**Hand-over note: robot vacuum with mop module and charging dock**

The buyer makes components for appliance brands, with its own lines and toolroom. It now wants a complete product for flats with hard floors, rugs and pets. It will pay for tools and prefers to make parts itself. Planned volume is 50,000 a year.

**Use**
- Vacuums and wipes in one pass, at 0.25 m/s or faster.
- Passes under furniture with 90 mm clearance. Turns on the spot inside a 380 mm circle, bristles aside.
- Sweeps to within 30 mm of a room corner.
- Crosses door strips 10 mm high and stops at stairs.
- Holds 0.5 l of dust and 150 ml of usable water, together up to 0.5 kg.
- Suction is 2,500 Pa at the fan.
- Runs two hours per charge at the everyday setting. Draws at most 50 W when working.
- Finds its dock and is full again within 8 hours.

**Given interfaces**
- The buyer's stock adapter: 19 V, 0.6 A, 5.5 × 2.1 mm barrel plug. It must fit the dock and also the robot itself.

**Duty and environment**
- One hour a day for three years, with hair, grit, damp floors and household cleaner.
- The front takes a 30 N push without damage.
- The top is wiped daily and must not show scratches.
- Robot and dock together weigh no more than 3.5 kg, because people carry them between floors.
- The owner empties the bin and cleans the filter, main brush and mop without tools.

**Standards**
- IEC 60335-2-2 for the appliance, IEC 62133-2 for the battery.

**Price**
- The shelf price is to be just under 200 euros. That leaves about 70 euros for parts and assembly, dock included.

The designer's answer:

**What the brief comes down to**

The robot weighs about 2.9 kg, or 3.4 kg loaded (33 N). On a rug I allow 10% rolling drag, 3.3 N, plus about 2.3 N from the wet cloth. Each wheel must then give 5.6 N × 34 mm / 2 = 0.095 N·m. The other cases are a stalled wheel (0.35 N·m), the whole robot on one wheel, and the 30 N push.

**Shape and height**

1. **Round body, wheels on its diameter.** A D-shaped body reaches corners better but cannot turn freely beside a wall. The round body is 330 mm across. The mop's tail roller reaches furthest, 171 mm from the centre, so the turning circle is 342 mm.

2. **Two side brushes.** A round body leaves a corner empty. The bristles reach 214 mm from the centre and the corner lies about 235 mm away, so about 21 mm stays unswept. One brush would serve only one side.

3. **No turret.** A laser turret maps better, but 20 mm more on top gives about 99 mm, and it costs too much at 70 euros. A gyroscope, wheel encoders, seven infrared pairs and a bumper steer instead. Three more pairs look down.

4. **Battery under the main board.** The pack's top is at 52 mm, the board at 57, the shell's top at 75 and the glass at 78. The button ring ends at 79.2 mm. The pack sits ahead of the wheels and balances the bin behind them.

5. **Glass top.** Toughened glass, 300 × 3 mm, weighs 0.52 kg. A plastic disc would be lighter but scratches. The mass limit allows the glass.

**Staying driven over strips and rugs**

6. **Sprung wheel arms.** Fixed wheels would hang free when the body rides up on a strip. Each arm pivots 66 mm ahead of its axle and drops 18°, about 21 mm. The spring gives 13 N × 39/66 = 7.7 N at the wheel, and the arm's weight adds about 1 N. That is less than the 11 N or so each wheel carries, so the body stays down on its stops.

7. **Brushed motors with three spur stages.** Brushless wheel motors would last longer but strain the price. The ratio is 3.75 × 3.75 × 4 = 56.25. A 2 W motor at 5,600 rpm gives 3.4 mN·m, or 0.15 N·m at the wheel at 80% efficiency. At a stall the last acetal gear sees 0.35 N·m / 14.4 mm = 24 N on 3.8 mm of tooth. That is about 35 MPa, against roughly 65 for acetal.

8. **Lead-in slopes.** The caster fork has a cone, the belly roller has sloped cheeks, and the mop's front edge rises at 30°.

**Dirt and air**

9. **Floating brush deck.** The 38 mm roller carries its own deck, which can rise 6°. Its 9 W motor gives 9 mN·m × 6.75 × 0.87 = 0.053 N·m, against an estimated need of 0.05. The gear case is PA6-GF30, because this motor can reach 100 °C. Collars at both roller ends keep hair from the bearings.

10. **Side brush drives.** The ratio is 5.6² = 31.4. A 1.5 W motor gives about 0.07 N·m, against an estimated 0.03. Case and cover are the same part left and right, which saves a set of tools.

11. **Bin between brush and blower.** Air enters the bin at the front, rises through mesh, foam and HEPA filter, and leaves through the lid. The blower sees only filtered air. It is brushless, since it runs fastest.

**Water that stops when the robot stops**

12. **Pumped mop.** Gravity feed is cheaper but wets the floor under a parked robot. A small pump lifts water from the tank into a gutter with six 1.2 mm holes. Slit valves close both connections when the module comes off.

**Bumps, stairs and docking**

13. **Bumper with 4 mm of travel.** Two levers, 42.5° each side of the nose, work microswitches. A lug at each end limits the travel. If one lug takes all 30 N at 8.4 mm, bending is about 250 N·mm over 40 mm³, or 6 MPa.

14. **Dock contacts under the nose.** With the mop off, a full bin would tip the tail down and lift the nose off the contacts. The belly roller, 0.3 mm clear of the floor, prevents that.

15. **Wiring.** Looms run beside the battery well and over the wheel housings, with slack at the arms and deck. Two plugs at the open nose join shell to chassis. A 5 A fuse follows the battery's plug.

**Making it**

- **Large shells, frames, wheels:** moulded ABS, mostly 1.8–2 mm thick with 0.6° draft. Polypropylene is cheaper but shrinks about three times as much, too much for fits across 330 mm. Where mould halves shut on each other, faces lean 3.5°.
- **Bin, lid, windows:** moulded polycarbonate, for sight and toughness.
- **Driven gears, latch, levers:** moulded acetal. The double gears are gated in recesses, clear of rubbing faces.
- **Motor pinions:** hobbed brass, pressed on.
- **Wheel shafts:** turned stainless steel.
- **Tyres, buffer, soft duct:** moulded EPDM.
- **Gaskets, felt, cloth:** cut on steel-rule dies.
- **Pads, contacts, leaf spring:** stamped.
- **Bought:** motors, blower, pump, battery, glass, filter, bristles, bearings, switches, screws.

**Assembly**

1. Build wheel arms, side drives, roller drive and caster as units.
2. Fit pads, belly roller, cliff sensors, caster and leaf spring to the chassis.
3. Lay in the arms, screw down their housings, hook the springs.
4. Add side drives, deck, soft duct, blower, pump and fan duct.
5. Fit main board and cover; plug in the looms.
6. Set in side panels, button and bin. Mate the shell's two plugs and fix it with eight screws from below.
7. Slide on the bumper and screw on its lower strip.
8. Add glass, battery, roller, guard, side brushes and mop.
9. Build the dock on its base: contacts, jack, board, body, cap.

**Service:** bin, filter and mop come out by hand. With the guard unclipped, the roller slides 8.6 mm sideways and drops out. Side brushes and battery need a screwdriver.

**Check against the brief**

- Height 90 mm: met, 79.2.
- Turning circle 380 mm: met, 342.
- Mass 3.5 kg: met, estimated at 3.05.
- Corner 30 mm: met, about 21.
- One pass at 0.25 m/s: met, the cloth follows the roller, and 80 rpm gives 0.28 m/s.
- Payload 0.5 kg: met at the wheels, 0.095 N·m needed of 0.15. The whole robot on one wheel, 33 N, isn't calculated yet: shaft, arm and pivot need their sums.
- Dust 0.5 l: met. 188 cm² × 35 mm, less 85 ml for latch pocket and filter basket, is 0.57 l.
- Water 150 ml: met, about 165 usable (156 cm² × 11.9 mm, less baffles and what the riser leaves).
- Suction: the blower is rated at 2,500 Pa; suction at the floor to be tested.
- Power 50 W: about 14.4 V × 2.9 A = 42 W at full suction, to be tested. A stall of roller and wheels briefly takes 68 W, which misses the limit. The controller must then slow the blower and trim the drives' current until the pack gives no more than 50 W; the model has the shunt for this, but not the control. Whether the roller then still frees itself from a rug's fringe is to be tested.
- Two hours: to be tested. 14.4 V × 3.2 Ah = 46 Wh allows 23 W on average. Full suction lasts about 1.1 hours.
- Charging in 8 hours: to be tested. 3.2 Ah / 0.5 A = 6.4 h plus the final taper. Electronics left awake on the dock would take up to 3.3 V × 0.3 A = 1 W, or 0.07 A of the 0.5, and make it 7.4 h before the taper, so the controller still has to be programmed to switch the robot's sensors off while it charges. Finding the dock: to be tested.
- Adapter: it fits, with a jack on robot and dock. Charging at 0.6 A would take it to its limit near full charge, 16.8 V × 0.6 A / 0.9 = 11.2 W of 11.4, and leave three beacons about 10 mA. The charger must therefore be reset from the model's 0.6 A to 0.5 A, which takes 9.3 W; to be tested.
- 30 N push: lugs calculated; whole bumper to be tested.
- Door strips: missed. The side brush hubs hang at 3.6 mm, below the caster fork, and may catch. At 45° a hub meets the strip some 45 mm before the fork can lift the nose, so the hubs need a sloping underside like the fork's. How the bristle sockets fit into it has to be worked out: they reach 27 mm from the hub's axis, and a cone as wide would cover part of the view of the cliff sensor beside it, which begins about 24 mm from that axis. The model below still has the old hubs and can't be released until they are changed.
- Stairs: to be tested. The nose sensor sees an edge 32 mm before the caster roller reaches it, 0.11 s at full speed; just after reversing, with the caster still pointing forward, only 21 mm and 0.07 s. The braking distance has to be worked out against that.
- Scratch resistance: glass chosen, to be tested.
- Tool-free cleaning: met for the items named.
- Three years: to be tested. Brushed motors, above all the roller's, are the weak spot. Grit, damp and household cleaner: to be tested too, first on the ABS tank and its hooks, which cleaner can crack under stress.
- Standards: to be tested.
- 70 euros: not costed. Navigation without a turret, brushed motors and common side drives serve it.
- 50,000 a year: not shown; the moulds' cycle times and cavities have to be worked out.

Three thin margins stay open. The roller's motor has only about 6% of torque in hand, on an estimated need: that must be measured on a rug, and a stronger motor fitted if it is higher. With a full bin and no mop, each dock contact keeps only about 0.5 N; it needs a stiffer spring unless its resistance stays low when dirty. The bin's outlet gasket keeps about 0.5 mm of squeeze once latch play is taken up; if the foam's set over three years uses that up, it must be thicker.

design.py (build123d, millimetres) builds the pieces and their assembly, and ends with product, the parts list, where each made piece names the folder of its shop programs. Its other words: bodies: what moves as one, the first standing still; joins: how the copies of a body hold; joints: a tree, each at 0 in the pose drawn; stops: copies that meet at the end of a range; couples: gears, screws, belts and cables; followers: pushed along until they touch; rolls: how it runs on the floor; springs: their two ends; cables: drawn only; order: each copy with the way it comes from, and how far; show: about six seconds of the product at work; along: threaded on before the wire is fixed; bends: pressed aside as the other moves; limbs: a latch, tab or flap that bends as part of its piece; yearly: how many are made in a year; spec: the ratings, loads, sizes and flows of such a product; drives: what moves each axis. Part 1 of 4:

FILE: design.py
"""Robot vacuum with mop module and charging dock. +x points to the tail, -y to the left flank."""

import functools
import math

from build123d import *


# Mouldings
WALL = 2
THIN = 1.8  # gear cases, housings and lids
DRAFT = 0.6
LEAN = math.tan(math.radians(DRAFT))
COVE, RIB_COVE = 1, 0.7  # radii of the inside corners between walls, and at the roots of ribs
SHUT = 3.5  # degrees of the edges along which the halves of a mould shut on each other
SHUT_LEAN = math.tan(math.radians(SHUT))
PILOT, CLEAR, BOSS = 2.3, 3.2, 6.4  # for 2.9 thread-forming screws
SMALL_PILOT, SMALL_CLEAR, SMALL_BOSS = 1.7, 2.5, 5  # for 2.2 thread-forming screws
LAND, LEAD_IN = 2.6, 5  # of a press seat: straight length, and degrees
WASHER = 0.8  # ISO 7093 M3
GATE_ROOM = 0.5  # for the stub of a gate
SIDES = (-1, 1)  # left, right

# Body
R = 165
BELLY, BELLY_R = 12, 140  # flat underside
FLOOR = BELLY + WALL
SKIRT, SEAM, BEVEL, RIM = 21.5, 27.5, 73, 77.5  # heights on the side wall
PARTING = 24.4  # the chassis is widest here
TAIL, TAIL_X = 19.5, 52.2  # raised floor over the mop
ROOF, DECK = 73, 75  # both faces of the shell's top
GAP_X = 7  # where the rear skin ends
RETURN_T = 1.3  # of the flange inside each of its ends
LEDGE_R = 157.6  # the bumper's lip rides on it
NOSE_R, NOSE_AT, NOSE_TOP = 161, (10, 0), 40  # front wall behind the bumper
NOSE_X = NOSE_AT[0] - NOSE_R
GLASS_D, GLASS_T = 300, 3
PIPS, PIP_R, PIP_D, PIP_TOP = (-84, 0, 84), 153.4, 4, 78.5
TOWER_TOP, TOWER_CUP = 60, 1.5  # a flared cup on each tower leads in and locates the shell's boss
TOWERS = [(-36, 0), (88, 117.5), *[(x, s * y) for x, y in ((-128, 58), (-60, 73), (33, 143)) for s in SIDES]]
BUTTON_AT, BUTTON_D, RING_D = (-90, 0), 30, 36
BUTTON_TRAVEL, BUTTON_PLAY = 0.25, 0.3  # it floats on its switch, with this play to the shell and, pressed, to the cover
LAMP_AT, LAMP_D = (-90, 40), 4
SPRUE_HOLE, BELLY_SPRUE_X = 6, -22  # under the glass, and in the belly, where it lets the buzzer's sound out
PANEL_ANGLE, PANEL_W, PANEL_TOP = 64, 56, 54.5  # grille on the left, switch panel on the right
SLOT_W, SLOT_PITCH, SLOT_X = 2.2, 4, -21.4
PANEL_BACK, PANEL_LAND, PANEL_Z, ROCKER_X, JACK_X = 158.6, 161, 41, 9, -9

# Bumper
BUMPER_END, BUMPER_SEAM, BUMPER_TOP, BUMPER_WALL, BUMP = 0.5, 26.5, 78.5, 2.4, 4
STRIP_Z, STRIP_TOP = 21, 23
STRIP_SCREW_R, STRIP_SCREWS, STRIP_BOSS_TOP = 160.6, (98, 138, 160, 200, 222, 262), 33.5
GUIDE_X, GUIDE_Y, GUIDE_CORE, SWAY = (-26, -19), 151, 3.2, 3  # cored lugs that stay behind shoulders of the chassis through all their play to each side
STRIP_BORE_X, STRIP_BORE_R = 6.3, 162  # inner edge of the strip
WINDOW_HALF, WINDOW_Z, WINDOW_TAB_Z, WINDOW_TAB_X, WINDOW_TAB_Y, WINDOW_LAP, WINDOW_PLAY = 77.5, (35.5, 61), 30.5, -56.4, 154, 2, 0.1
BUFFER_HALF, BUFFER_Z, BUFFER_T = 68.7, (28, 34), 2
LEAF_T, LEAF_W, LEAF_Z, LEAF_SEAT = 0.3, 8, 31, NOSE_X - 2
LEAF_FREE = 8  # degrees of preload
LEAF_RUNS = [9, (6.4, 3), 33, (-35, 3), 4]  # from the middle: lengths, and bends (degrees, radius)
LEVER_ANGLE, LEVER_Z, LEVER_T, LEVER_SWING = 137.5, 68, 3, 6
LEVER_PIVOT, LEVER_NOSE, LEVER_TAIL, LEVER_STOP = (146, -34), (12.85, 34), 19, (-14, 2.7)  # the last three from the pivot
LEVER_SPRING, LEVER_SEAT = dict(wire=0.4, outer=3.8, active_coils=9, free_length=14, fitted_length=10), (-11, -1.5)
SWITCH_T, SWITCH_PITCH, SWITCH_PEG, SWITCH_HINGE = 5.8, 6.5, 1.95, (-5.4, 5.3)  # 13 x 6 detector switch with a wiping contact
SWITCH_LEVER, SWITCH_FREE, SWITCH_SWING = 10.8, 24, 22  # it trips after 8 degrees, and has 2.6 mm of overtravel at its tip
LEVER_PRESS, BIN_PRESS = 12, 15  # degrees at rest, 0.7 and 1.3 mm past the trip; a bump lets its switch go

# Drive wheels
WHEEL_D, WHEEL_W, TRACK, RIM_D, LUGS, TYRE_STRETCH = 68, 16, 235, 60, 24, 0.01
AXLE_Z = WHEEL_D / 2
WHEEL_SLOT = (-36.6, 35.4)  # in the belly; the wheel swings forward as it drops
ARM_Y = TRACK / 2 + WHEEL_W / 2 + 1  # the gear case's inboard face
ARM_SLOPE, ARM_DEPTH, DROP = 13, 14, 18
PIVOT_X, PIVOT_TUBE, PIVOT_D = -66, (-18.5, 6.5), 4
HORN_AT, PEG_D, SPRING_Y, SPRING_POST_X = (-52.1, 32.5), 5, 134, 20
HORN_TIP = (-53.3, 34.6)  # presses the drop switch
SPRING_Z = AXLE_Z + HORN_AT[1]
SPRING_KEEPERS = ((-58, -36, 59.3), (16, 25, 63))  # ribs of the shell that keep the eyes on their pegs: ends, lower edge
WHEEL_SPRING = dict(wire=0.8, outer=7, active_coils=46, free_length=48.4, fitted_length=78)  # 13 N with 2 N of initial tension: 8.7 N at a wheel that carries 11
SPRING_END = HORN_AT[0] - (PEG_D + WHEEL_SPRING["wire"]) / 2
WHEEL_MODULE, WHEEL_TEETH = 0.6, (12, 45, 12, 48)  # pinion, double gear (two of them), output
STAGE = WHEEL_MODULE * (WHEEL_TEETH[0] + WHEEL_TEETH[1]) / 2
LAST_STAGE = WHEEL_MODULE * (WHEEL_TEETH[2] + WHEEL_TEETH[3]) / 2
ARM_PINS = (LAST_STAGE, LAST_STAGE + STAGE)  # from the axle
ARM_MOTOR = LAST_STAGE + 2 * STAGE
ARM_LEVELS = (9.7, 6.1, 2.4)  # output gear and the two double gears
ARM_EARS = ((-19.5, 0), (20, 19), (38, -18.3))
SHAFT_D, SHAFT_ENDS, SHAFT_FLAT, SHAFT_SHOULDER, CHAMFER = 5.97, (-16.8, 13.4), 2.2, -12.3, 0.4  # two opposed flats at each end
HUB_FACE = SHAFT_ENDS[0] - 0.2  # proud of the shaft, so that the screw clamps the wheel
COLLAR_D, COLLAR_Z, SHAFT_THREAD = 7.6, (3, 4.5), dict(d=2.5, pitch=0.45, depth=7, drill=2.05, drilled=9)
BUSH_D, BUSH_L, BUSH_FLANGE, BUSH_SEAT = 10, 6, (12, 1), -11  # each is pressed in up to its flange
HOUSING_SCREWS = ((-42, 76.5), (15, 152), (-77.5, 109))
HOUSING_PEGS, HOUSING_PEG_D = ((-50, 76.5), (22.4, 151.4)), 3
HOUSING_TOPS = (71.3, 60.6, 56.8)  # over wheel, motor and arm
HOUSING_CORNER, SPRING_GAP_X, SPRING_GAP_TOP = 3.5, (-70.6, -8), 60.2
CRADLES, CRADLE_TOP = (106.5, 134.5), 29.6
DROP_SWITCH_AT = (-44.2, 119)
SHIFT, BACKLASH, FACE, GEAR_PIN = 0.3, 0.06, 3, 2  # of all gears
PIN_SEAT, PIN_FLOOR = GEAR_PIN - 0.03, 0.9  # the pins are captive in blind holes
PINION_FACE, PINION_Z, PINION_LEAD, MOTOR_WEB = 4.5, 2, 0.2, 1.4
WHEEL_MOTOR = dict(d=24.4, length=31, boss=6.4, screws=8.5, shaft=2)  # size 370
SIDE_MOTOR = dict(d=32, length=19.5, boss=6.4, screws=8.5, shaft=2)  # size 500
ROLLER_MOTOR = dict(d=27.7, length=37.8, boss=10, screws=8, shaft=2.3)  # size 385
ENCODER_D, ENCODER_Z = 24, -32.5

# Caster
CASTER_X, CASTER_TRAIL, CASTER_D, CASTER_W, CASTER_AXLE = -117, 5.5, 18, 12, (3, 16)
FORK_R, FORK_LOW, FORK_TOP, STEM_D, STEM_Z, STEM_BOSS_TOP = 18.5, 5, 27, 4, (20.6, 39.8), 37
STEM_GROOVE, GRIP_RING = (3.2, 37.15, 37.85), (4.85, 0.5)  # the ring's outside and wire: it closes into the groove when the caster is pulled out

# Side brushes
BRUSH_AT, BRUSH_REACH, TUFT_ANGLE, TUFT_Z, TUFT_D = (-94, 92), 82, 42, 6.8, 3
TUFT_DIP = 10  # a free tuft would end 4.4 under the floor, so its outer 25 lie pressed on it
HUB_D, HUB_Z, HUB_WAIST, HUB_ARM, TUFT_ROOT, SQUARE = 26, (3.6, 11.2), 7.8, 27, 18, 5.5
SIDE_MODULE, SIDE_TEETH, SIDE_ANGLE = 0.5, (10, 56, 10, 56), 100
SIDE_STAGE = SIDE_MODULE * (SIDE_TEETH[0] + SIDE_TEETH[1]) / 2
SIDE_CASE_R, SIDE_CASE_Z, SIDE_EARS, SIDE_SHAFT_D = 16.8, (19, 29.2), ((27, -21.5), (27, 21.5)), 8
SIDE_GEAR_Z, SIDE_GEAR_TOP, SIDE_GEAR_GATE = 21, 24.6, (9.75, 0)  # faces of the output gear, and the dimple that takes the stub of its gate

# Brush deck and roller
ROLLER_X, ROLLER_D, CORE_D, CORE_HALF, ROW_SWEEP = 15, 38, 24, 73, 3.5
ROLLER_Z = ROLLER_D / 2
BLADE_BITE, BRISTLE_BITE = 0.3, 0.8  # the deck's weight bends them so far on the floor
HOOD_R, HOOD_HALF, HOOD_FOOT = 22.5, 82, 7
DECK_PIVOT_X, DECK_ARM_Y, DECK_FLOAT, TRUNNION_D, DECK_SCREW = -35, (28, 31), 6, 4.5, (-29.3, 36.2)
DECK_SEAT, DECK_STOPS = ROLLER_Z + TRUNNION_D / 2 + 0.15, (46.75, 66)
DECK_SINK, DECK_REST_X = 2.5, (-19, -16.5)  # it rides on its roller, and follows a dip by so many degrees, 2.2 mm
SPOUT_X, SPOUT_HALF, SPOUT_TOP, CHEEK_Z = 42, 44, 40, (15, 49)
GUARD_T, GUARD_MOUTH, HOOK_Y, HOOK_HALF = 2.4, (-1.3, 32.6), 62, 4.2
ROLLER_MODULE, ROLLER_TEETH, DRIVE_ANGLE, DRIVE_DEPTH = 0.6, (12, 54, 26, 39), 126, 11.5
DRIVE_PIN = ROLLER_MODULE * (ROLLER_TEETH[2] + ROLLER_TEETH[3]) / 2
DRIVE_MOTOR = DRIVE_PIN + ROLLER_MODULE * (ROLLER_TEETH[0] + ROLLER_TEETH[1]) / 2
DRIVE_MOUNTS, DRIVE_EARS = ((-11.5, 19), (26, 42.5)), ((3, 17.8), (35, -17.3))
DRIVE_SQUARE, SQUARE_END, JOURNAL_D, JOURNAL_ROOT = 7, 13, 5, 4.9
COLLAR, CAP_PLATE, ROLLER_DRAW = CORE_D + 6, (2, 4.1), 8.6  # with the guard off, the roller draws out of its socket by the last
BOND = 0.05  # play of a bonded seat

# Blower and pump
FAN_AT, FAN_D, FAN_Z, FAN_INLET, FAN_OUTLET_R = (68.5, -102), 60, (29, 55), 28, 153
DUCT_Z, DUCT_SCREWS = (56.4, 71.5), ((47.5, -74.5), (47.5, -130))
DUCT_RIB_X, DUCT_RIB = 88, (1.2, 30)  # bears on the shell's roof, and holds the duct down on the blower's foam
PORT_Y, PORT_Z = (-116, -76), (60, 69.5)
PUMP_AT, PUMP_D, PUMP_L, RISER_AT, RETURN_AT = (61, 120), 16, 32, (83.8, 126), (76, 117)
NIPPLE, HOSE_D = 3, 4  # silicone hose 2 x 4

# Bin
BIN_R, BIN_HALF, BIN_Z, BIN_SEAM, BIN_CORNER = 164.9, 127, (19.5, 71.5), 60, 8
BIN_FRONT, BIN_SHOULDER, BIN_Y, BIN_PULL = 52.5, 101.5, (-68, 108.5), 140
KEEL_X, KEEL_HALF, RAIL = 103.5, 110, TAIL + WALL
RAIL_R = 162.5  # the rails under the bin end bluntly
BAY_WALL, BAY_TOP, BAY_CORNER = 2.2, 55.5, 3.5
FLANGE_X, INLET_X, PORT_X = BIN_FRONT - BAY_WALL - 0.05, BIN_FRONT - 2, BIN_SHOULDER - 2.1  # the soft duct's flange; faces that carry the gaskets
SPOUT_FLAP_X, SPOUT_FLAP_T, SPOUT_FLAP_LIFT = FLANGE_X - 1.5, 1, 50  # root of the soft duct's flaps; the upper one's thickness and degrees
BIN_STOPS = (-56, 90)
INLET_HALF, INLET_Z, FLAP_Z, FLAP_OPEN = 42, (27, 40), 35.5, 70
HINGE_X, KNUCKLE_D, KNUCKLE_Y, LID_PIN, LID_OPEN, LID_STOP = 48.8, 6, (14, 22, 30), (2, 16), 110, 14
POCKET_X, POCKET_HALF, POCKET_TOP = 147.3, 20.6, 69.7
LATCH_HALF, LATCH_Z, LATCH_TRAVEL, LATCH_SPRING_X = 16, (42, 67), 3.5, 155
LATCH_SPRING = dict(wire=0.6, outer=7, active_coils=9, free_length=27, fitted_length=20.5)
FILTER_X, FILTER_Y, FILTER_Z = (72, 122), (-32, 62), 47.5
MESH_T, FOAM_T, HEPA_T, SEAL_T, SEAL_Z = 0.5, 3, 10, 0.6, 56
BIN_SWITCH_AT = (45.45, 75)
LID_GASKET, LID_GASKET_T, LID_REBATE = (0.9, 5.5), 1.5, 1.1  # its edges inside the bin's outline
CATCH_X, CATCH_W, CATCH_HALF, CATCH_GAP, CATCH_T, CATCH_BITE = 92, 7, 7.5, 1.2, 1.5, 0.6  # a sprung loop on each side of the lid
CATCH_Z, CATCH_OPEN = (56, 58.5, 69.7), 6  # its foot, the top of its bar, its root; degrees that a thumb bends it
HEPA_EDGE, HEPA_SQUEEZE = 2, 0.6  # its foam edge seals and holds it in the basket

# Mop module
MOP_X, MOP_Z, MOP_CORNER, CLOTH_T = 68, (3, 18.5), 12, 3.6  # the plate squeezes the pile by 0.6, with the 4 N that the wheel springs leave to it
RAMP_X, RAMP, RAMP_R, FLAP_HALF, FLAP_L = 82, 30, 4, 130, 14.5  # the front edge rises, with the cloth, over door strips
GUTTER_X, DRIP_D, DRIPS = 79.3, 1.2, (-115, -69, -23, 23, 69, 105)  # the pump fills a gutter that drains onto the cloth
TOE_X, TOE_Y = 54, 95
NOTCH_X, NOTCH_HALF, NOTCH_Z, NOTCH_R, TAIL_FORK_TOP = 150, 26, 8.5, 2.5, 14.5
TAIL_ROLLER_X, TAIL_ROLLER_D, TAIL_ROLLER_W, TAIL_AXLE = 166, 10, 5, (2, 10)
TAIL_FORK_END = TAIL_ROLLER_X + 3.2
TAIL_ROLLER_Z = TAIL_ROLLER_D / 2 + 1  # clear of the floor, so that it takes no load from cloth or wheels
BELLY_ROLLER_X, BELLY_ROLLER_Z = 58, TAIL_ROLLER_D / 2 + 0.3  # a second one, on the chassis, keeps the tail up and the pads on the dock when the mop is off
MOP_HOOK, MOP_HOOK_W, MOP_CATCH_Z, PLUG_AT, PLUG_D = (94.5, 126.5), 8, 31, (125, -60), 12
VALVE_BORE, VALVE_D, VALVE_BEAD = 3.3, 5.4, 6.3  # only the bead touches the chassis, so that the riser holds it harder than the socket
TAPE, TAPE_X = (16, 140, 0.6), (92, 133)
STRAP_AT, STRAP_ANGLE, STRAP_W = (89.5, 139), 50, 5

# Battery, pads, sensors and boards
BATTERY_X, BATTERY, WELL, WELL_TOP = -68, (37.2, 69, 37.2), (40, 74), 52.3
BATTERY_PLAY, BATTERY_PAD = 1.3, (15, 20, 1.8)  # between the guides at the well's mouth; foam on the door
DOOR, DOOR_Z, DOOR_SCREW_Y = (46, 101), 16.5, 44
BATTERY_PLUG_AT, PLUG_SHAFT, PLUG_SHAFT_TOP, BATTERY_PLUG, BATTERY_PLUG_Z = (-55.5, 42), (12, 10), 44, (9.9, 5, 25), 23  # the plug draws out with the pack
PAD_AT, PAD, PAD_T, PAD_TAB, PAD_R = (-125, 36), (18, 22), 0.3, 6, 0.3
BOARD_Z, BOARD_T, BOARD_X, BOARD_HALF, BOARD_R = 57, 1.6, (-130, -46), 62, 133
BOARD_SCREWS = [(x, s * y) for x, y in ((-108, 30), (-54, 57)) for s in SIDES]
COVER_TOP, BUZZER_AT = 70.7, (-75, 15)
SENSOR, SENSOR_T, SENSOR_R, SENSOR_Z = (18, 20), 1, 144, 58
SENSOR_PITCH, RECEIVER = 17.5, (14, 20)
SENSOR_ANGLES, RECEIVER_ANGLES = [180 + SENSOR_PITCH * k for k in range(-3, 4)], [180 + SENSOR_PITCH * k for k in (-2.5, -0.5, 0.5, 2.5)]
HOOD_W, HOOD_Y, HOOD_H, HOOD_WEB, HOOD_PEG, HOOD_PEG_D = 15.4, (-11.75, -4.6), 5.2, 1.2, (7, -7), 1.2  # over a sensor's emitter and receiver
CLIFFS, LENS, LENS_Z, LENS_FLOOR, CLIFF_BOARD_X = ((143.4, 180), (147.4, 125), (147.4, 235)), (10, 21), (18.5, 32), 1.2, 2.4
SOCKETS = {"battery": (-70, 62, 90), "panel": (-86, 62, 90), "right brush": (-100, 62, 90), "left brush": (-100, -62, -90), "window sensors": (-130, 15, 180),
           "cliff sensors": (-130, -5, 180), "pads": (-130, -19, 180), "shell": (-126, -40, 197.5), "left wheel": (-46, -40, 0), "blower": (-46, -24, 0), "roller": (-46, 11, 0),
           "pump": (-46, 24, 0), "right wheel": (-46, 40, 0)}  # on the main board's edge, and the way each opens
SENSOR_LEAD, ENCODER_LEAD, DOCK_LEADS = (0, 6.2), (-7, 0), ((-30, -26), (10, -26), (30, -26))  # sockets and wire pads on the small boards

# Dock, about its tower
DOCK_AT, DOCK_SKEW, DOCK_AWAY = (-213, 1), 4, 400
DOCK_D, DOCK_W, DOCK_TOP, DOCK_SEAM, DOCK_DRAFT = 39, 157, 80, 43, 1.1
DOCK_Z, FOOT_TOP, FOOT_L, FOOT_TOE, FOOT_NOTCH = 1.5, 12, 95, 8.5, 23
DOCK_SCREWS = [(x, s * y) for x, y in ((0, 62), (50, 56)) for s in SIDES]
DOCK_FEET = [(x, s * y) for x, y in ((-6, 48), (72, 52)) for s in SIDES]
DOCK_BOARD, DOCK_BOARD_X, BEACON_Z, BEACON_PITCH, DOCK_JACK_Z = (80, 64), -3, 54, 12, 21
BEACON_MASK = BEACON_PITCH + 2.5  # covers a side beacon out to its outer edge
BAFFLE_H, BAFFLE_SILL, JACK_PLATE, TOE_SEAT = 15, 7, 17.6, 2.8
DOCK_BOARD_Z = DOCK_Z + THIN + 6 + DOCK_BOARD[1] / 2
BEACON_Y = BEACON_Z - DOCK_BOARD_Z  # on the board, from its middle
CONTACT_X, CONTACT_Y, CONTACT_W, CONTACT_T, CONTACT_ROOT, CONTACT_PEGS, CONTACT_HOLE = 85, PAD_AT[1], 6, 0.3, 49, (3, 8), 2.4
CONTACT_FREE = 6  # degrees of preload
CONTACT_RUNS = [12, (3, 1), 18.6, (67, 0.8), 6.3, (-70, 0.8), 2.2, (-80, 0.8), 4.4]

ADD, CUT, KEEP, APART = Mode.ADD, Mode.SUBTRACT, Mode.INTERSECT, Mode.PRIVATE
ON_FLOOR = (Align.CENTER, Align.CENTER, Align.MIN)


# Sketches and features that the pieces share


def polar(r, angle, across=0):
    c, s = math.cos(math.radians(angle)), math.sin(math.radians(angle))
    return r * c - across * s, r * s + across * c


def pair(x, y):
    return [(x, s * y) for s in SIDES]


def skin(z):
    """Radius of the drafted side wall."""
    return R - (z - SEAM) * LEAN


def rect(x0, x1, y0, y1, r=0):
    with BuildSketch() as s:
        with Locations(((x0 + x1) / 2, (y0 + y1) / 2)):
            Rectangle(abs(x1 - x0), abs(y1 - y0))
        if r:
            fillet(s.vertices(), r)
    return s.sketch


def oblong(at, length, width, r=0):
    return rect(at[0] - length / 2, at[0] + length / 2, at[1] - width / 2, at[1] + width / 2, r)


def disc(d, at=(0, 0)):
    with BuildSketch() as s:
        with Locations(at):
            Circle(d / 2)
    return s.sketch


def outline(*points):
    turning = sum(a[0] * b[1] - a[1] * b[0] for a, b in zip(points, points[1:] + points[:1]))
    with BuildSketch() as s:
        Polygon(*(points if turning > 0 else points[::-1]), align=None)
    return s.sketch


def belt(*circles):
    """The outline of a belt round circles (centre, radius), listed anticlockwise."""
    runs = []
    for (a, ra), (b, rb) in zip(circles, circles[1:] + circles[:1]):
        runs.append(math.degrees(math.atan2(b[1] - a[1], b[0] - a[0]) - math.acos((ra - rb) / math.dist(a, b))))
    with BuildSketch() as s:
        with BuildLine():
            for k, (at, r) in enumerate(circles):
                CenterArc(at, r, runs[k - 1], (runs[k] - runs[k - 1]) % 360)
                onward, r_onward = circles[(k + 1) % len(circles)]
                Line(Vector(at) + polar(r, runs[k]), Vector(onward) + polar(r_onward, runs[k]))
        make_face()
    return s.sketch


def rounded(sketch, r, where=lambda corner: True):
    with BuildSketch() as s:
        add(sketch)
        fillet([v for v in s.vertices() if where(v)], r)
    return s.sketch


def inset(sketch, by):
    with BuildSketch() as s:
        add(sketch)
        offset(amount=-by, kind=Kind.INTERSECTION)
    return s.sketch


def rise(sketches, z0, z1, taper=DRAFT, mode=ADD, on=Plane.XY):
    """Extrudes from z0 to z1 over a plane. The sketch is true at z0 and narrows from there by its draft."""
    solids = []
    for sketch in sketches if isinstance(sketches, list) else [sketches]:
        for face in sketch.faces():
            solid = Solid.extrude(face.moved(Pos(0, 0, z0)), (0, 0, z1 - z0))
            if taper:
                sides = [f for f in solid.faces() if abs(f.normal_at().Z) < 0.5]
                solid = solid.draft(sides, Plane((0, 0, z0), z_dir=(0, 0, z1 - z0)), taper)
            solids.append(solid.moved(on.location))
    return add(solids, mode=mode)


def post(places, d, z0, z1, taper=DRAFT, mode=ADD, on=Plane.XY):
    return rise([disc(d, at) for at in (places if isinstance(places, list) else [places])], z0, z1, taper, mode, on)


def bore(places, d, z0, z1, taper=0, on=Plane.XY):
    return post(places, d, z0, z1, taper, CUT, on)


def pilot(places, d, mouth, end, mode=CUT, on=Plane.XY):
    """A drafted hole for a thread-forming screw, true to size half way down."""
    return post(places, d + abs(end - mouth) * LEAN, mouth, end, DRAFT, mode, on)


def at_level(body, z):
    """The edges of a body that lie flat at one height."""
    return [e for e in body.edges() if all(abs((e @ t).Z - z) < 0.01 for t in (0, 0.5, 1))]


def tub(sketch, z0, z1, r=COVE, mode=CUT, on=Plane.XY, where=lambda at: True):
    """A drafted pocket, or a block, whose edges at z1 are rounded."""
    with BuildPart(mode=APART) as body:
        rise(sketch, z0, z1)
        fillet([e for e in at_level(body, z1) if where(e @ 0.5)], r)
    return add(body.part.moved(on.location), mode=mode)


def cove(piece, where=lambda at: True, r=COVE):
    """Rounds the sharp inside corners of a piece, as far as their middles lie in a given place."""
    flanks = {}
    for face in piece.faces():
        for edge in face.edges():
            if edge.length > 0.01 and where(at := edge @ 0.5):
                flanks.setdefault(edge, []).append((face.normal_at(at), edge % 0.5))
    fillet([edge for edge, sides in flanks.items() if len(sides) == 2 and sides[0][0].cross(sides[1][0]).dot(sides[0][1]) < -0.6], r)


def seat(at, d, floor, mouth):
    """A press seat: a straight land at its floor, and a lead-in from there to its mouth."""
    step = floor + math.copysign(LAND, mouth - floor)
    bore(at, d, floor, step)
    bore(at, d, step, mouth, -LEAD_IN)


def turned(*profile, half=180, mode=ADD, at=(0, 0)):
    """Revolves a profile of (radius, z) about an upright axis, all round or so many degrees each side of the nose."""
    plane = Plane((*at, 0), x_dir=(*polar(1, 180 - half), 0), z_dir=(*polar(1, 90 - half), 0))
    return revolve(plane * outline(*profile), Axis((*at, 0), (0, 0, 1)), 2 * half, mode=mode)


def across(sketch, y0, y1, mode=ADD):
    """Extrudes a side view (x, z) from y0 to y1."""
    return rise(sketch, -y0, -y1, 0, mode, Plane.XZ)


def teeth(count, module, shift=0.0, gap_ahead=True):
    """20 degree involute teeth. A driven wheel has a gap at +x, a pinion a tooth at -x."""
    pressure, pitch = math.radians(20), module * count / 2
    base, root, tip = pitch * math.cos(pressure), pitch - module * (1.25 - shift), pitch + module * (1 + shift)
    involute = lambda angle: math.tan(angle) - angle
    thick = module * (math.pi / 2 + 2 * shift * math.tan(pressure)) - BACKLASH
    half = lambda r: math.degrees(thick / 2 / pitch + involute(pressure) - involute(math.acos(min(base / r, 1))))
    foot = root if root > base - module / 2 else base
    flank = (foot, (foot + tip) / 2, tip)
    with BuildSketch() as s:
        with BuildLine():
            for k in range(count):
                mid = 360 * k / count + (180 / count if gap_ahead else 180)
                for way in SIDES:
                    ThreePointArc(*[polar(r, mid + way * half(r)) for r in flank])
                    if foot > root:
                        Line(polar(root, mid + way * half(foot)), polar(foot, mid + way * half(foot)))
                Line(polar(tip, mid - half(tip)), polar(tip, mid + half(tip)))
                Line(polar(root, mid + half(foot)), polar(root, mid + 360 / count - half(foot)))
        make_face()
    return s.sketch


def strip(start, heading, runs, t):
    """Side view of bent strip. Its middle runs straight (a length) and bends (degrees, inner radius) in turn."""
    at, edges = Vector(start), ([], [])
    ends = [[at + polar(0, heading, s * t / 2) for s in SIDES]]
    for run in runs:
        if isinstance(run, tuple):
            reach = math.copysign(run[1] + t / 2, run[0])
            centre = at + polar(0, heading, reach)
            for side, s in zip(edges, SIDES):
                side.append(Edge.make_three_point_arc(*[centre + polar(0, heading + run[0] * f, s * t / 2 - reach) for f in (0, 0.5, 1)]))
            heading += run[0]
            at = centre + polar(0, heading, -reach)
        else:
            for side, s in zip(edges, SIDES):
                side.append(Edge.make_line(at + polar(0, heading, s * t / 2), at + polar(run, heading, s * t / 2)))
            at += polar(run, heading)
    ends.append([at + polar(0, heading, s * t / 2) for s in SIDES])
    return Face(Wire([*edges[0], *edges[1], *[Edge.make_line(*end) for end in ends]]))


def mirrored(piece):
    with BuildPart() as other:
        add(piece.mirror(Plane.XZ))
    return other.part


def flat_piece(sketch, t):
    with BuildPart() as piece:
        rise(sketch, 0, t, 0)
    return piece.part


def spot(place, x=0, y=0, z=0):
    """A point of a placed piece, in the product."""
    return tuple(round(v, 3) for v in (place * Pos(x, y, z)).position)


# Frames of the sub-assemblies


def arm_frame(side):
    """On the axle at the gear case's inboard face; z points outboard, and y up on the left, down on the right."""
    return Plane((0, side * ARM_Y, AXLE_Z), x_dir=(1, 0, 0), z_dir=(0, side, 0)).location


def on_arm(along, above=0):
    return polar(along, 180 - ARM_SLOPE, -above)


def side_frame(side):
    """On the floor under a side brush; x points to its motor."""
    return Pos(BRUSH_AT[0], side * BRUSH_AT[1]) * Rot(0, 0, -side * SIDE_ANGLE)


def lever_frame(side):
    """On a bump lever's pivot; x points outward."""
    return Rot(0, 0, side * LEVER_ANGLE) * Pos(LEVER_PIVOT[0], side * LEVER_PIVOT[1])


def bump_switch_frame(side):
    """The tip of its lever lies on the flank of the bump lever's tail."""
    beside = SWITCH_HINGE[1] + polar(SWITCH_LEVER, SWITCH_FREE - LEVER_PRESS, 0.17)[1] + LEVER_T / 2
    return lever_frame(side) * Pos(-LEVER_TAIL - 3.8, side * beside, ROOF - SWITCH_T / 2) * Rot(90 + 90 * side, 0, 0) * Pos(0, 0, -SWITCH_T / 2)


def drop_switch_frame(side):
    return Pos(DROP_SWITCH_AT[0], side * DROP_SWITCH_AT[1], HOUSING_TOPS[1] + SWITCH_T / 2) * Rot(90 - 90 * side, 0, 0) * Pos(0, 0, -SWITCH_T / 2)


def switch_pegs(frame):
    return [spot(frame, s * SWITCH_PITCH / 2)[:2] for s in SIDES]


def panel_frame(side):
    """The panels are drawn facing -y."""
    return Rot(0, 0, 90 + side * PANEL_ANGLE)


BIN_SWITCH = Pos(*BIN_SWITCH_AT, ROOF - SWITCH_T) * Rot(0, 0, -90)
DRIVE = Plane((ROLLER_X, HOOD_HALF, ROLLER_Z), x_dir=(polar(1, DRIVE_ANGLE)[0], 0, polar(1, DRIVE_ANGLE)[1]), z_dir=(0, 1, 0)).location
DOCK = Pos(*DOCK_AT) * Rot(0, 0, DOCK_SKEW)
CLIFF_FRAMES = [Rot(0, 0, angle) * Pos(r, 0) for r, angle in CLIFFS]
OUTLET = Plane((*polar(FAN_OUTLET_R, -66), sum(FAN_Z) / 2), x_dir=(*polar(1, 24), 0), z_dir=(*polar(1, -66), 0))


# Chassis and shell


def chassis_plan(wall=0):
    rear = disc(2 * (R - wall)) & rect(GAP_X + wall, R + 1, -R - 1, R + 1)
    front = disc(2 * (NOSE_R - wall), NOSE_AT) & rect(-R, GAP_X + wall, -R, R)
    for s in SIDES:  # room for the bumper to sway
        front &= disc(2 * (STRIP_BORE_R - wall), (STRIP_BORE_X, s * (SWAY + 0.1)))
    slots = [rect(GUIDE_X[0] - 0.05 - wall, GUIDE_X[1] + BUMP + 0.05 + wall, s * (GUIDE_Y - SWAY - wall), s * R) for s in SIDES]
    return rear + front - slots


def housing_plans(wall=0):
    """The bays of the right wheel housing: wheel, motor, arm."""
    r = HOUSING_CORNER - wall
    motor = rounded(rect(-72.8 + wall, -31.2 - wall, 81.2 + wall, 125.8 + wall), r, lambda v: v.Y < 100)
    arm = rounded(rect(-72.8 + wall, 25.5 - wall, 124 + wall, 147.2 - wall) & disc(2 * (NOSE_R - wall), (BUMP, 0)), r, lambda v: v.Y > 135)
    wheel = rounded(rect(-37.6 + wall, 37.6 - wall, 103.7 + wall, 128.8 - wall), r, lambda v: v.X > 0 or v.Y < 110)  # its square corner stops the arm's horn
    return wheel, motor, arm


def both_sides(sketch):
    return [sketch, sketch.mirror(Plane.XZ)]


def bay_plan(grow):
    front, shoulder, left, right = BIN_FRONT - grow, BIN_SHOULDER - grow, BIN_Y[0] - grow, BIN_Y[1] + grow
    plan = outline((front, left), (shoulder, left), (shoulder, -R), (R + 5, -R), (R + 5, R), (shoulder, R), (shoulder, right), (front, right))
    return rounded(plan, BAY_CORNER + grow, lambda v: v.X < front + 1) if BAY_CORNER + grow > COVE else plan


def floor_at(x, y):
    """Height of the chassis floor's upper face."""
    return RAIL if x > TAIL_X else FLOOR + max(math.hypot(x, y) - BELLY_R, 0) * (SKIRT - BELLY) / (R - BELLY_R)


def on_floor(at):
    return abs(at.Z - floor_at(at.X, at.Y)) < 0.3


def floor_post(at, d, root, top):
    """A drafted post that grows out of the chassis floor with a cove."""
    z, r = (RAIL if at[0] > TAIL_X else FLOOR) - 0.03, lambda z: d / 2 - (z - root) * LEAN
    side = outline((0, z - 1), (r(z) + COVE, z - 1), (r(z) + COVE, z), (r(z), z), (r(top), top), (0, top))
    with BuildPart(mode=APART) as body:
        revolve(Plane.XZ * rounded(side, RIB_COVE, lambda v: math.dist((v.X, v.Y), (r(z), z)) < 0.01), Axis.Z)
    return Pos(*at) * body.part

@functools.cache
def make_chassis(drilled=True):
    root = BELLY - 1  # ribs and bosses start below the underside, which is cut last
    slope = (SKIRT - BELLY) / (R - BELLY_R)
    side_screws = [spot(side_frame(s), *ear)[:2] for s in SIDES for ear in SIDE_EARS]
    screwed = [*[(at, SEAM) for x, y in HOUSING_SCREWS for at in pair(x, y)], *[(at, SIDE_CASE_Z[1] - THIN) for at in side_screws],
               *[(at, DECK_SEAT) for at in pair(*DECK_SCREW)]]
    pillars = [*[(at, BOARD_Z) for at in BOARD_SCREWS], *[(at, DUCT_Z[0]) for at in DUCT_SCREWS]]
    with BuildPart(mode=APART) as room:
        rise(chassis_plan(WALL - 0.1), NOSE_TOP, FLOOR - 1)
        turned((0, FLOOR), (BELLY_R - 0.4, FLOOR), (R + 1, FLOOR + (R + 1.4 - BELLY_R) * slope), (R + 1, NOSE_TOP), (0, NOSE_TOP), mode=KEEP)
        rise(rect(TAIL_X - WALL - 0.1, R + 5, -R - 5, R + 5), root, RAIL, mode=CUT)
    with BuildPart() as chassis:
        rise(chassis_plan(), PARTING, root)
        rise(chassis_plan(), PARTING, NOSE_TOP)
        add(room.part, mode=CUT)
        cove(chassis, lambda at: on_floor(at) and abs(at.X - TAIL_X + WALL) > 1)
        rise(rect(-74, R + 5, -R - 5, R + 5), NOSE_TOP + 1, SEAM, mode=CUT)
        # tabs that keep the bumper's strip down, and the seat of its spring
        shelf = disc(2 * (R - BUMPER_WALL - 0.4), (BUMP, 0)) - disc(2 * (NOSE_R - 1), NOSE_AT)
        rise([shelf & (Rot(0, 0, a) * rect(0, R, -9, 9)) for a in (126, 180, 234)], STRIP_TOP + 0.3, STRIP_TOP + 2.8, 0)
        rise(rect(LEAF_SEAT - 0.06, NOSE_X + 1, -7, 7), STRIP_TOP + 2, LEAF_Z + LEAF_W / 2)
        rise(rect(LEAF_SEAT - 1.3, NOSE_X + 1, -7.5, 7.5), STRIP_TOP + 2, LEAF_Z - LEAF_W / 2 - 0.1, 0)
        # coamings that the wheel housings stand on, with the cradles of the pivots
        outer, inner = [sum(plans[1:], plans[0]) for plans in (housing_plans(), housing_plans(THIN))]
        rise(both_sides(outer & disc(2 * (NOSE_R - 0.9), NOSE_AT)), root, SEAM)
        cove(chassis, lambda at: at.Z < FLOOR + 0.01)
        inner &= disc(2 * (NOSE_R - WALL - 0.3), NOSE_AT)
        with BuildPart(mode=APART) as wells:
            rise(both_sides(inner), SEAM, FLOOR + 0.5)
            turned((0, FLOOR + 1), (BELLY_R - 1.5, FLOOR + 1), (R, FLOOR + 1 + (R + 1.5 - BELLY_R) * slope), (R, SEAM), (0, SEAM), mode=KEEP)
        add(wells.part, mode=CUT)
        around = inset(inner, -0.5)
        cove(chassis, lambda at: at.Z < SEAM - 1 and around.is_inside((at.X, abs(at.Y))))
        cradles = [s * y for s in SIDES for y in CRADLES]
        rise([rect(PIVOT_X - 5.8, PIVOT_X + 4.4, y - 1.3, y + 1.3) for y in cradles], root, SEAM)
        rise([oblong((PIVOT_X, y), 8.4, 2.2) for y in cradles], SEAM, CRADLE_TOP, 0)
        rise([oblong(at, 5, 1.8) for at in pair(PIVOT_X, ARM_Y + PIVOT_TUBE[0] - 6)], root, SEAM + 1)  # with the coaming, keep the pivot from wandering
        pegs = [at for x, y in HOUSING_PEGS for at in pair(x, y)]
        post(pegs, HOUSING_PEG_D + 0.4, root, SEAM + WALL)
        post(pegs, HOUSING_PEG_D, SEAM + WALL, SEAM + WALL + 1.2, 25)
        # wells of battery, door and caster; collars of the cliff sensors
        tub(oblong((BATTERY_X, 0), WELL[0] + 2 * WALL + 1, WELL[1] + 2 * WALL + 1, 4), root, WELL_TOP + WALL, WALL + COVE, mode=ADD)
        rise(oblong((BATTERY_X, 0), DOOR[0] + 2 * WALL + 0.5, DOOR[1] + 2 * (WALL + GATE_ROOM), 6), root, DOOR_Z + WALL)
        tub(disc(2 * (FORK_R + 1 + THIN), (CASTER_X, 0)), root, FORK_TOP + WALL, THIN + COVE, mode=ADD)
        cove(chassis, lambda at: CASTER_X - FORK_R - 4 < at.X < 0 and abs(at.Y) < DOOR[1] / 2 + 4)
        rise(rounded(inset(oblong(BATTERY_PLUG_AT, *PLUG_SHAFT), -THIN), THIN + COVE, lambda v: v.Y > BATTERY_PLUG_AT[1]), DOOR_Z, PLUG_SHAFT_TOP)
        post(pair(BATTERY_X, DOOR_SCREW_Y), BOSS, DOOR_Z, DOOR_Z + 10)
        post((BUTTON_AT[0] + 6, 0), 3.5, WELL_TOP + 1, BOARD_Z)
        post((CASTER_X, 0), 8.6, FORK_TOP, STEM_BOSS_TOP)
        rise([f * oblong((0, 0), LENS[0] + 3.4, LENS[1] + 3.4, 2) for f in CLIFF_FRAMES] + [rect(CASTER_X - 22, CASTER_X - 18, -8, 8)], root, 24)
        # cradles and rests of the brush deck
        rise([rect(DECK_PIVOT_X - 5, DECK_PIVOT_X + 5, s * (DECK_ARM_Y[1] + 0.2), s * (DECK_ARM_Y[1] + 2.8)) for s in SIDES], root, ROLLER_Z + 2)
        rest = ROLLER_Z - 3.02 - (DECK_REST_X[1] - DECK_PIVOT_X) * math.tan(math.radians(DECK_SINK))
        rise([rect(*DECK_REST_X, s * (DECK_ARM_Y[0] - 2), s * (DECK_ARM_Y[1] + 2)) for s in SIDES], FLOOR - 1, rest)
        # walls and stops of the bin's bay, seats of blower and pump, water fittings, catches of the mop, stops of the panels
        rise((bay_plan(BAY_WALL + 0.1) - bay_plan(0.1)) & disc(2 * (R - 3.6)), RAIL, BAY_TOP)
        cove(chassis, lambda at: abs(at.Z - RAIL) < 0.01 and TAIL_X < at.X < BIN_SHOULDER - BAY_WALL - 1 and BIN_Y[0] - 3 < at.Y < BIN_Y[1] + 3)
        cove(chassis, lambda at: abs(at.Z - RAIL) < 0.01 and abs(at.X - BIN_SHOULDER + BAY_WALL) < 0.5)
        rise([rect(BIN_FRONT - 1, BIN_FRONT + (BIN_SEAM - RAIL) * LEAN - 0.05, y - 1.5, y + 1.5) for y in BIN_STOPS], RAIL, RAIL + 8)
        with BuildPart(mode=APART) as cup:
            post(FAN_AT, 36, RAIL - 1, FAN_Z[0] - 0.7 * FOAM_T)
            tub(disc(32.1, FAN_AT), FAN_Z[0], RAIL - 0.03)
        add(cup.part)
        rise([Pos(*FAN_AT) * Rot(0, 0, a) * rect(FAN_D / 2 + 0.1, FAN_D / 2 + 4, -1, 1) for a in (50, -20, 170)], root, FAN_Z[0] + 6)
        add(floor_post(PUMP_AT, PUMP_D + 3.8, root, RAIL + 8))
        post([RISER_AT, RETURN_AT], 9.4, RAIL - 1, RAIL + 4.6)
        post([RISER_AT, RETURN_AT], NIPPLE, RAIL + 4, RAIL + 10)
        rise([rect(MOP_HOOK[0] - MOP_HOOK_W / 2 - 0.5, BIN_SHOULDER - 1, s * MOP_HOOK[1], s * (MOP_HOOK[1] + 2.1)) for s in SIDES], RAIL - 1, MOP_CATCH_Z)
        rise([panel_frame(s) * oblong((x, 2.4 - PANEL_BACK), 1.8, 5) for s in SIDES for x in (-18, 18)], root, SEAM + 1.4)
        # screw towers, pillars and bosses
        add([floor_post(at, 10.8, root, TOWER_TOP + TOWER_CUP) for at in TOWERS] + [floor_post(at, BOSS + 1.2, root, top) for at, top in pillars]
            + [floor_post(at, BOSS, root, top) for at, top in screwed])
        # underside
        turned((0, root - 1), (R + 2, root - 1), (R + 2, SKIRT + 2 * slope), (BELLY_R, BELLY), (0, BELLY), mode=CUT)
        tub(rect(TAIL_X - 0.1, R + 5, -R - 5, R + 5), root - 1, TAIL)
        # cheeks of the belly's roller, which lead a sill under it
        half, low = TAIL_ROLLER_W / 2 + GATE_ROOM - 0.15, BELLY_ROLLER_Z - 3
        with BuildPart(mode=APART) as cheeks:
            rise([rect(40, MOP_X, s * half, s * (half + 2.3)) for s in SIDES], TAIL + 1, low)
            across(outline((44, BELLY), (BELLY_ROLLER_X - 2, low), (BELLY_ROLLER_X + 2, low), (BELLY_ROLLER_X + 4.5, BELLY_ROLLER_Z), (BELLY_ROLLER_X + 6, TAIL + 1), (TAIL_X - 1, TAIL + 1),
                           (TAIL_X - 1, BELLY + 1), (44, BELLY + 1)), -R, R, KEEP)
        add(cheeks.part)
        bore((BELLY_ROLLER_X, BELLY_ROLLER_Z), TAIL_AXLE[0] - 0.03, -6, 6, on=Plane.XZ)
        # openings: bin, soft duct, brush deck, wheels
        rise(rect(BIN_SHOULDER + 0.1, R + 5, -BIN_HALF - 0.5, BIN_HALF + 0.5), SEAM + 1, RAIL, mode=CUT)
        rise(rect(KEEL_X - 0.5, R + 5, -KEEL_HALF - 0.5, KEEL_HALF + 0.5), TAIL - 1, RAIL + 1, 0, CUT)
        rise(rect(BIN_SHOULDER + 0.1, R + 5, -BIN_HALF - 0.5, BIN_HALF + 0.5) - disc(2 * RAIL_R), TAIL - 1, RAIL + 1, 0, CUT)
        rise(rect(BIN_FRONT - 3.5, BIN_FRONT + 1, -SPOUT_HALF - 2, SPOUT_HALF + 2), BAY_TOP + 1, INLET_Z[0] - 2, mode=CUT)
        rise(rect(-13, 43, -HOOD_HALF - 5.5, HOOD_HALF + 17, 3) + oblong((ROLLER_X, -HOOD_HALF), COLLAR + 3, 2 * (ROLLER_DRAW + 4), 3), root, FLOOR + 0.5, 0, CUT)
        ahead, behind = WHEEL_SLOT
        slot = outline((ahead, 105.9), (behind, 105.9), (behind, 126.6), (23.3, 126.6), (23.3, 145), (-50, 145), (-50, 125.5), (ahead, 125.5))
        rise(both_sides(slot), root, SEAM, mode=CUT)
        for y in cradles:
            across(belt(((PIVOT_X, SEAM), PIVOT_D / 2 + 0.08), ((PIVOT_X, SEAM + 4), PIVOT_D / 2 + 0.12)), y - 1.5, y + 1.5, CUT)
        for s in SIDES:
            across(belt(((DECK_PIVOT_X, ROLLER_Z), TRUNNION_D / 2 + 0.1), ((DECK_PIVOT_X, ROLLER_Z + 4), TRUNNION_D / 2 + 0.15)), s * DECK_ARM_Y[1], s * (DECK_ARM_Y[1] + 3), CUT)
        # cored from below
        tub(oblong((BATTERY_X, 0), DOOR[0] + 0.5, DOOR[1] + 2 * GATE_ROOM, 4.2), root, DOOR_Z, RIB_COVE)
        guides = [oblong((BATTERY_X, y), 60, 1.6) for y in (-20, 20)] + [oblong((BATTERY_X + x, 0), 1.6, 90) for x in (-11, 3)]
        with BuildPart(mode=APART) as well:
            tub(oblong((BATTERY_X, 0), WELL[0] + 0.8, WELL[1] + 0.8, 2), DOOR_Z, WELL_TOP, mode=ADD)
            rise([guide - oblong((BATTERY_X, 0), BATTERY[0] + BATTERY_PLAY, BATTERY[1] + BATTERY_PLAY) for guide in guides], DOOR_Z, WELL_TOP + 1, -DRAFT, CUT)
        add(well.part, mode=CUT)
        rise(Pos(0, -WALL / 2) * oblong(BATTERY_PLUG_AT, PLUG_SHAFT[0], PLUG_SHAFT[1] + WALL, COVE), DOOR_Z, PLUG_SHAFT_TOP, mode=CUT)  # open to the well
        tub(disc(2 * (FORK_R + 1), (CASTER_X, 0)), root, FORK_TOP + 0.1)
        bore(TOWERS, 7.4, root, TOWER_TOP - WALL, DRAFT)
        add([post(at, 4.4, root, top - 11, mode=APART) for at, top in pillars], mode=CUT)
        pilot(pair(BATTERY_X, DOOR_SCREW_Y), PILOT, DOOR_Z, DOOR_Z + 8.5)
        seat([RISER_AT, RETURN_AT], 6.2, RAIL + 3, TAIL)
        rise([f * oblong((0, 0), LENS[0] - 3, LENS[1] - 4, 1.5) for f in CLIFF_FRAMES], root, LENS_Z[0], mode=CUT)
        # cored from above, and through
        rise([f * oblong((0, 0), *LENS, 1) for f in CLIFF_FRAMES], LENS_Z[1], LENS_Z[0], mode=CUT)
        seat(PUMP_AT, PUMP_D - 0.08, RAIL, RAIL + 8)
        add([pilot(at, PILOT, top, top - 9.8, APART) for at, top in pillars] + [pilot(at, PILOT, top, max(top - 9.8, floor_at(*at) + 0.5), APART) for at, top in screwed], mode=CUT)
        bore(TOWERS, BOSS + 0.35, TOWER_TOP, TOWER_TOP + TOWER_CUP, -20)
        bore(TOWERS, CLEAR, TOWER_TOP - WALL, TOWER_TOP)
        bore((CASTER_X, 0), STEM_D + 0.42, FORK_TOP, STEM_BOSS_TOP, DRAFT)
        bore((CASTER_X, 0), STEM_D + 1.2, FORK_TOP + 0.1, FORK_TOP + 1.1, 25)  # closes the grip ring
        bore(pair(*BRUSH_AT), 12.8, root, FLOOR + 0.5)
        bore([RISER_AT, RETURN_AT], NIPPLE / 2, RAIL + 3, RAIL + 10, DRAFT)
        rise([oblong((x + e * (PAD[0] / 2 - 0.4), y), 1.1, PAD_TAB + 0.4) for x, y in pair(*PAD_AT) for e in SIDES], root, FLOOR + 0.5, 0, CUT)
        rise([rect(MOP_HOOK[0] - MOP_HOOK_W / 2 - 0.3, MOP_HOOK[0] + MOP_HOOK_W / 2 + 0.3, s * (MOP_HOOK[1] - 2.5), s * (MOP_HOOK[1] + 0.02)) for s in SIDES], TAIL, RAIL + COVE, 0, CUT)
        pilot((0, LEAF_Z), SMALL_PILOT, NOSE_X - 3, NOSE_X + 2.5, on=Plane.YZ)
        if drilled:
            bore((BELLY_SPRUE_X, 0), SPRUE_HOLE, root, FLOOR + 0.5)
    return chassis.part


def panel_face(grow=0):
    """A side panel seen square on."""
    low, high = PANEL_W / 2 + 0.4 + grow, PANEL_W / 2 - 0.6 + grow
    return rounded(outline((-low, SEAM), (low, SEAM), (high, PANEL_TOP + grow), (-high, PANEL_TOP + grow)), 2 + grow, lambda v: v.Y > SEAM + 1)


def bin_face(grow=0):
    """The bin seen from behind."""
    top, half = BIN_Z[1] + grow, BIN_HALF + grow
    spread = (top - BELLY) * LEAN
    return rounded(outline((-half - spread, BELLY), (half + spread, BELLY), (half, top), (-half, top)), BIN_CORNER + grow, lambda v: v.Y > SEAM)


def return_edge(z):
    """Inner radius of the returns at the ends of the rear skin."""
    return LEDGE_R + (DECK - z) * SHUT_LEAN - 0.1


@functools.cache
def make_upper_shell(drilled=True):
    pivots = [spot(lever_frame(s))[:2] for s in SIDES]
    sensors = [polar(SENSOR_R, a) for a in SENSOR_ANGLES + RECEIVER_ANGLES]
    aims = [(a, board[0] / 2 + 0.6) for angles, board in ((SENSOR_ANGLES, SENSOR), (RECEIVER_ANGLES, RECEIVER)) for a in angles]
    with BuildPart() as shell:
        turned((R, SEAM), (skin(BEVEL), BEVEL), (161, RIM), (157, RIM), (154.5, DECK), (154.5, ROOF), (156.2, ROOF), (157.6, DECK + 0.6),
               (160.5, DECK + 0.6), (161.1, DECK), (161.2, 72), (skin(70) - WALL, 70), (R - WALL, SEAM))
        with BuildPart(mode=APART) as returns:  # stiffen the skin's ends; the mould shuts along their leaning edges
            turned((return_edge(SEAM) - 0.1, SEAM), (R - 1, SEAM), (skin(BEVEL) - 1, BEVEL), (160.8, RIM - 1), (157.2, RIM - 1), (155.5, ROOF + 1), (155.5, ROOF), (return_edge(ROOF) - 0.1, ROOF))
            rise(rect(GAP_X + RETURN_T, R + 5, -R - 5, R + 5), SEAM, RIM, mode=CUT)
        add(returns.part)
        rise(rect(-R - 5, GAP_X + (RIM + 1 - SEAM) * LEAN, -R - 5, R + 5), RIM + 1, SEAM - 1, mode=CUT)
        rise(disc(2 * 155) + (disc(2 * LEDGE_R) & rect(-R, GAP_X - 1, -R, R)), ROOF, DECK, 0)
        rise([Rot(0, 0, a) * rect(GLASS_D / 2 + 1.5, 157.5, -1.25, 1.25) & disc(2 * 157.2) for a in PIPS], DECK, RIM - 0.2, 0)
        with BuildPart(mode=APART) as pip:
            post((PIP_R, 0), PIP_D, DECK, PIP_TOP, 2)
            fillet(pip.edges().sort_by(Axis.Z)[-1], 1.2)
        add([Rot(0, 0, a) * pip.part for a in PIPS])
        rise(bin_face(0.5), BIN_SHOULDER - 5, R + 1, 0, CUT, Plane.YZ)
        for s in SIDES:
            rise(panel_face(0.25), R - 8, R + 1, 0, CUT, Plane(panel_frame(s) * Plane.XZ.location))
        # bosses, ribs and pegs under the top
        post(TOWERS, BOSS + 0.3, ROOF, TOWER_TOP)
        post(sensors, SMALL_BOSS + 0.2, ROOF, SENSOR_Z)
        post(pivots, 7, ROOF, LEVER_Z + LEVER_T + 0.2, 0)
        post(pivots, 5, ROOF, LEVER_Z - 0.2)
        post([at for f in (BIN_SWITCH, *map(bump_switch_frame, SIDES)) for at in switch_pegs(f)], SWITCH_PEG, ROOF, ROOF - SWITCH_T + 0.3, 0)
        rise([rect(x - 0.6, x + 0.6, -78, 78) for x in (-41, 30)] + [rect(-40.4, 29.4, y - 0.6, y + 0.6) for y in (-40, 25)], ROOF, ROOF - 3, 0)
        x, y = LEVER_SEAT[0], LEVER_SEAT[1] - LEVER_SPRING["fitted_length"]
        rise(both_sides(lever_frame(1) * (rect(x - 3.2, x + 3.2, y - 1.3, y + 2.5) - rect(x - 2, x + 2, y + 0.03, y + 3))), ROOF, LEVER_Z - 1)  # seats of the levers' springs
        post([spot(lever_frame(s), LEVER_STOP[0], s * LEVER_STOP[1])[:2] for s in SIDES], 2 * (LEVER_STOP[1] - LEVER_T / 2), ROOF, LEVER_Z, 0)
        rise([Rot(0, 0, a) * oblong((SENSOR_R - 2, math.copysign(beside, 180 - a)), 8, 1.3) for a, beside in aims], ROOF, SENSOR_Z - SENSOR_T)  # aim the sensors
        rise(rect(-16, -8, HOOD_HALF + 5, HOOD_HALF + 6.6), ROOF, DECK_STOPS[1])  # upper stops of the brush deck
        rise(oblong((ROLLER_X, -60), 9, 1.6) + oblong((ROLLER_X, -60), 1.6, 9), ROOF, DECK_STOPS[0])
        for x0, x1, z in SPRING_KEEPERS:
            rise(both_sides(rect(x0, x1, SPRING_Y + 3.9, SPRING_Y + 5.2)), ROOF, z)
        for ribs in (panel_frame(s) * oblong((x, -R), 1.4, 40) for s in SIDES for x in (-24, 24)):  # take a push on the panels
            rise(ribs & (disc(2 * 161.6) - disc(2 * 156)), ROOF, DECK + 1, 0)
            rise(ribs & (disc(2 * 163.3) - disc(2 * 154)), ROOF, PANEL_TOP + 2.3)
        rise([panel_frame(s) * oblong((x, 2.55 - PANEL_BACK), 1, 5) for s in SIDES for x in (-24, 24)], PANEL_TOP + 2.3, PANEL_TOP - 1.2)
        post((PUMP_AT[0] - 5, PUMP_AT[1]), 3.2, ROOF, RAIL + PUMP_L + 0.1)  # keeps the pump in its seat
        pilot(TOWERS, PILOT, TOWER_TOP, ROOF - 0.5)
        pilot(sensors, SMALL_PILOT, SENSOR_Z, SENSOR_Z + 8)
        pilot(pivots, SMALL_PILOT, LEVER_Z - 0.2, ROOF + 1)
        bore(BUTTON_AT, BUTTON_D + 0.5, ROOF, DECK)
        bore(BUTTON_AT, BUTTON_D + 1.5, ROOF, ROOF + 1, 30)  # leads the button in
        bore(LAMP_AT, LAMP_D - 0.04, ROOF, DECK)
        if drilled:
            bore((0, 0), SPRUE_HOLE, ROOF, DECK)
    return shell.part


def make_top_plate():
    with BuildPart() as plate:
        Cylinder(GLASS_D / 2, GLASS_T, align=ON_FLOOR)
        chamfer(plate.edges().filter_by(GeomType.CIRCLE), 0.4)
        bore(BUTTON_AT, RING_D - 2, 0, GLASS_T)
    return plate.part


def make_button_ring():
    inner, top = BUTTON_D / 2 + 0.25, DECK + GLASS_T
    with BuildPart() as ring:
        turned((inner, DECK), (RING_D / 2 - 1.3, DECK), (RING_D / 2 - 1.3, top), (RING_D / 2, top), (RING_D / 2, top + 0.6), (RING_D / 2 - 0.7, top + 1.2),
               (inner + 0.5, top + 1.2), (inner + 0.05, top + 0.7))
    return ring.part


def make_button():
    foot, top = COVER_TOP + BUTTON_TRAVEL + BUTTON_PLAY, DECK + GLASS_T + 0.7
    with BuildPart() as button:
        post((0, 0), BUTTON_D, ROOF - BUTTON_PLAY, top)
        fillet(button.edges().sort_by(Axis.Z)[-1], 0.6)
        post((0, 0), BUTTON_D + 3.5, foot, ROOF - BUTTON_PLAY, 0)
        tub(disc(BUTTON_D - 3.2), foot, top - 1.6, COVE / 2)
        rise(oblong((0, 0), 4.2, 1.4) + oblong((0, 0), 1.4, 4.2), top - 1.6, BOARD_Z + BOARD_T + 5)
    return button.part


def make_light_guide():
    with BuildPart() as guide:
        post((0, 0), LAMP_D, ROOF, DECK, 0)
        chamfer(guide.edges().sort_by(Axis.Z)[-1], 0.3)
        post((0, 0), LAMP_D + 3, COVER_TOP + 0.2, ROOF, 0)  # captive between the shell and the board's cover
        post((0, 0), LAMP_D, COVER_TOP + 0.2, BOARD_Z + BOARD_T + 2.5)
    return guide.part


def panel_blank():
    """A curved panel whose flange, with a flat rim, lies behind the shell's skirt."""
    under_skin = lambda depth, mode=ADD: turned((0, SEAM), (skin(SEAM) - depth, SEAM), (skin(ROOF) - depth, ROOF), (0, ROOF), mode=mode)
    with BuildPart(mode=APART) as face:
        under_skin(0.1)
        rise(panel_face(), PANEL_BACK, R, 0, KEEP, Plane.XZ)
    with BuildPart(mode=APART) as hollow:
        under_skin(WALL + 0.1)
        rise(rect(-PANEL_W / 2 + 1.6, PANEL_W / 2 - 1.6, SEAM + 1.3, PANEL_TOP - 1.2, 1), PANEL_BACK, R, mode=KEEP, on=Plane.XZ)
    with BuildPart() as panel:
        under_skin(WALL + 0.18)
        add(face.part)
        rise(panel_face(2), PANEL_BACK, R, mode=KEEP, on=Plane.XZ)
        add(hollow.part, mode=CUT)
    return panel.part


def make_exhaust_grille():
    staggered, square = ((42, 48), (34.5, 40.5), (30, 32.8)), ((46, 52), (38, 44), (31.5, 36))
    columns = (staggered, square, square, (*staggered, (49.6, 52.4)))
    with BuildPart() as grille:
        add(panel_blank())
        rise([rect(SLOT_X + k * SLOT_PITCH - SLOT_W / 2, SLOT_X + k * SLOT_PITCH + SLOT_W / 2, *z, 0.9) for k, column in enumerate(columns + columns[::-1]) for z in column],
             R - 6, R + 0.5, mode=CUT, on=Plane.XZ)
    return grille.part


def make_switch_panel():
    with BuildPart() as panel:
        add(panel_blank())
        rise(oblong((0, PANEL_Z), 39, 22, 3.5), PANEL_LAND + 2.2, PANEL_LAND - THIN, 2, on=Plane.XZ)
        rise(oblong((0, PANEL_Z), 35, 18, 2), R + 0.5, PANEL_LAND, 2, CUT, Plane.XZ)
        rise(oblong((ROCKER_X, PANEL_Z), 8.5, 13.5), PANEL_LAND - 3, PANEL_LAND, 0, CUT, Plane.XZ)
        bore((JACK_X, PANEL_Z), 8.2, PANEL_LAND - 3, PANEL_LAND, on=Plane.XZ)
    return panel.part


def make_battery_door():
    screws = pair(0, DOOR_SCREW_Y)
    with BuildPart() as door:
        rise(oblong((0, 0), *DOOR, 4), BELLY, DOOR_Z)
        chamfer(at_level(door, DOOR_Z), 0.4)
        rise(oblong((0, 0), DOOR[0] - 3, DOOR[1] - 3, 2.5), DOOR_Z, BELLY + THIN, 0, CUT)
        post(screws, 9.4, BELLY + 1, DOOR_Z)
        rise([oblong((x, 0), 1.2, DOOR[1] - 2) for x in (-12, 12)], BELLY + 1, BELLY + THIN + 0.7, 0)
        bore(screws, 6.2, BELLY, DOOR_Z - THIN)
        bore(screws, CLEAR, BELLY, DOOR_Z)
    return door.part


def make_battery_pad():
    return flat_piece(oblong((0, 0), *BATTERY_PAD[:2], 2), BATTERY_PAD[2])
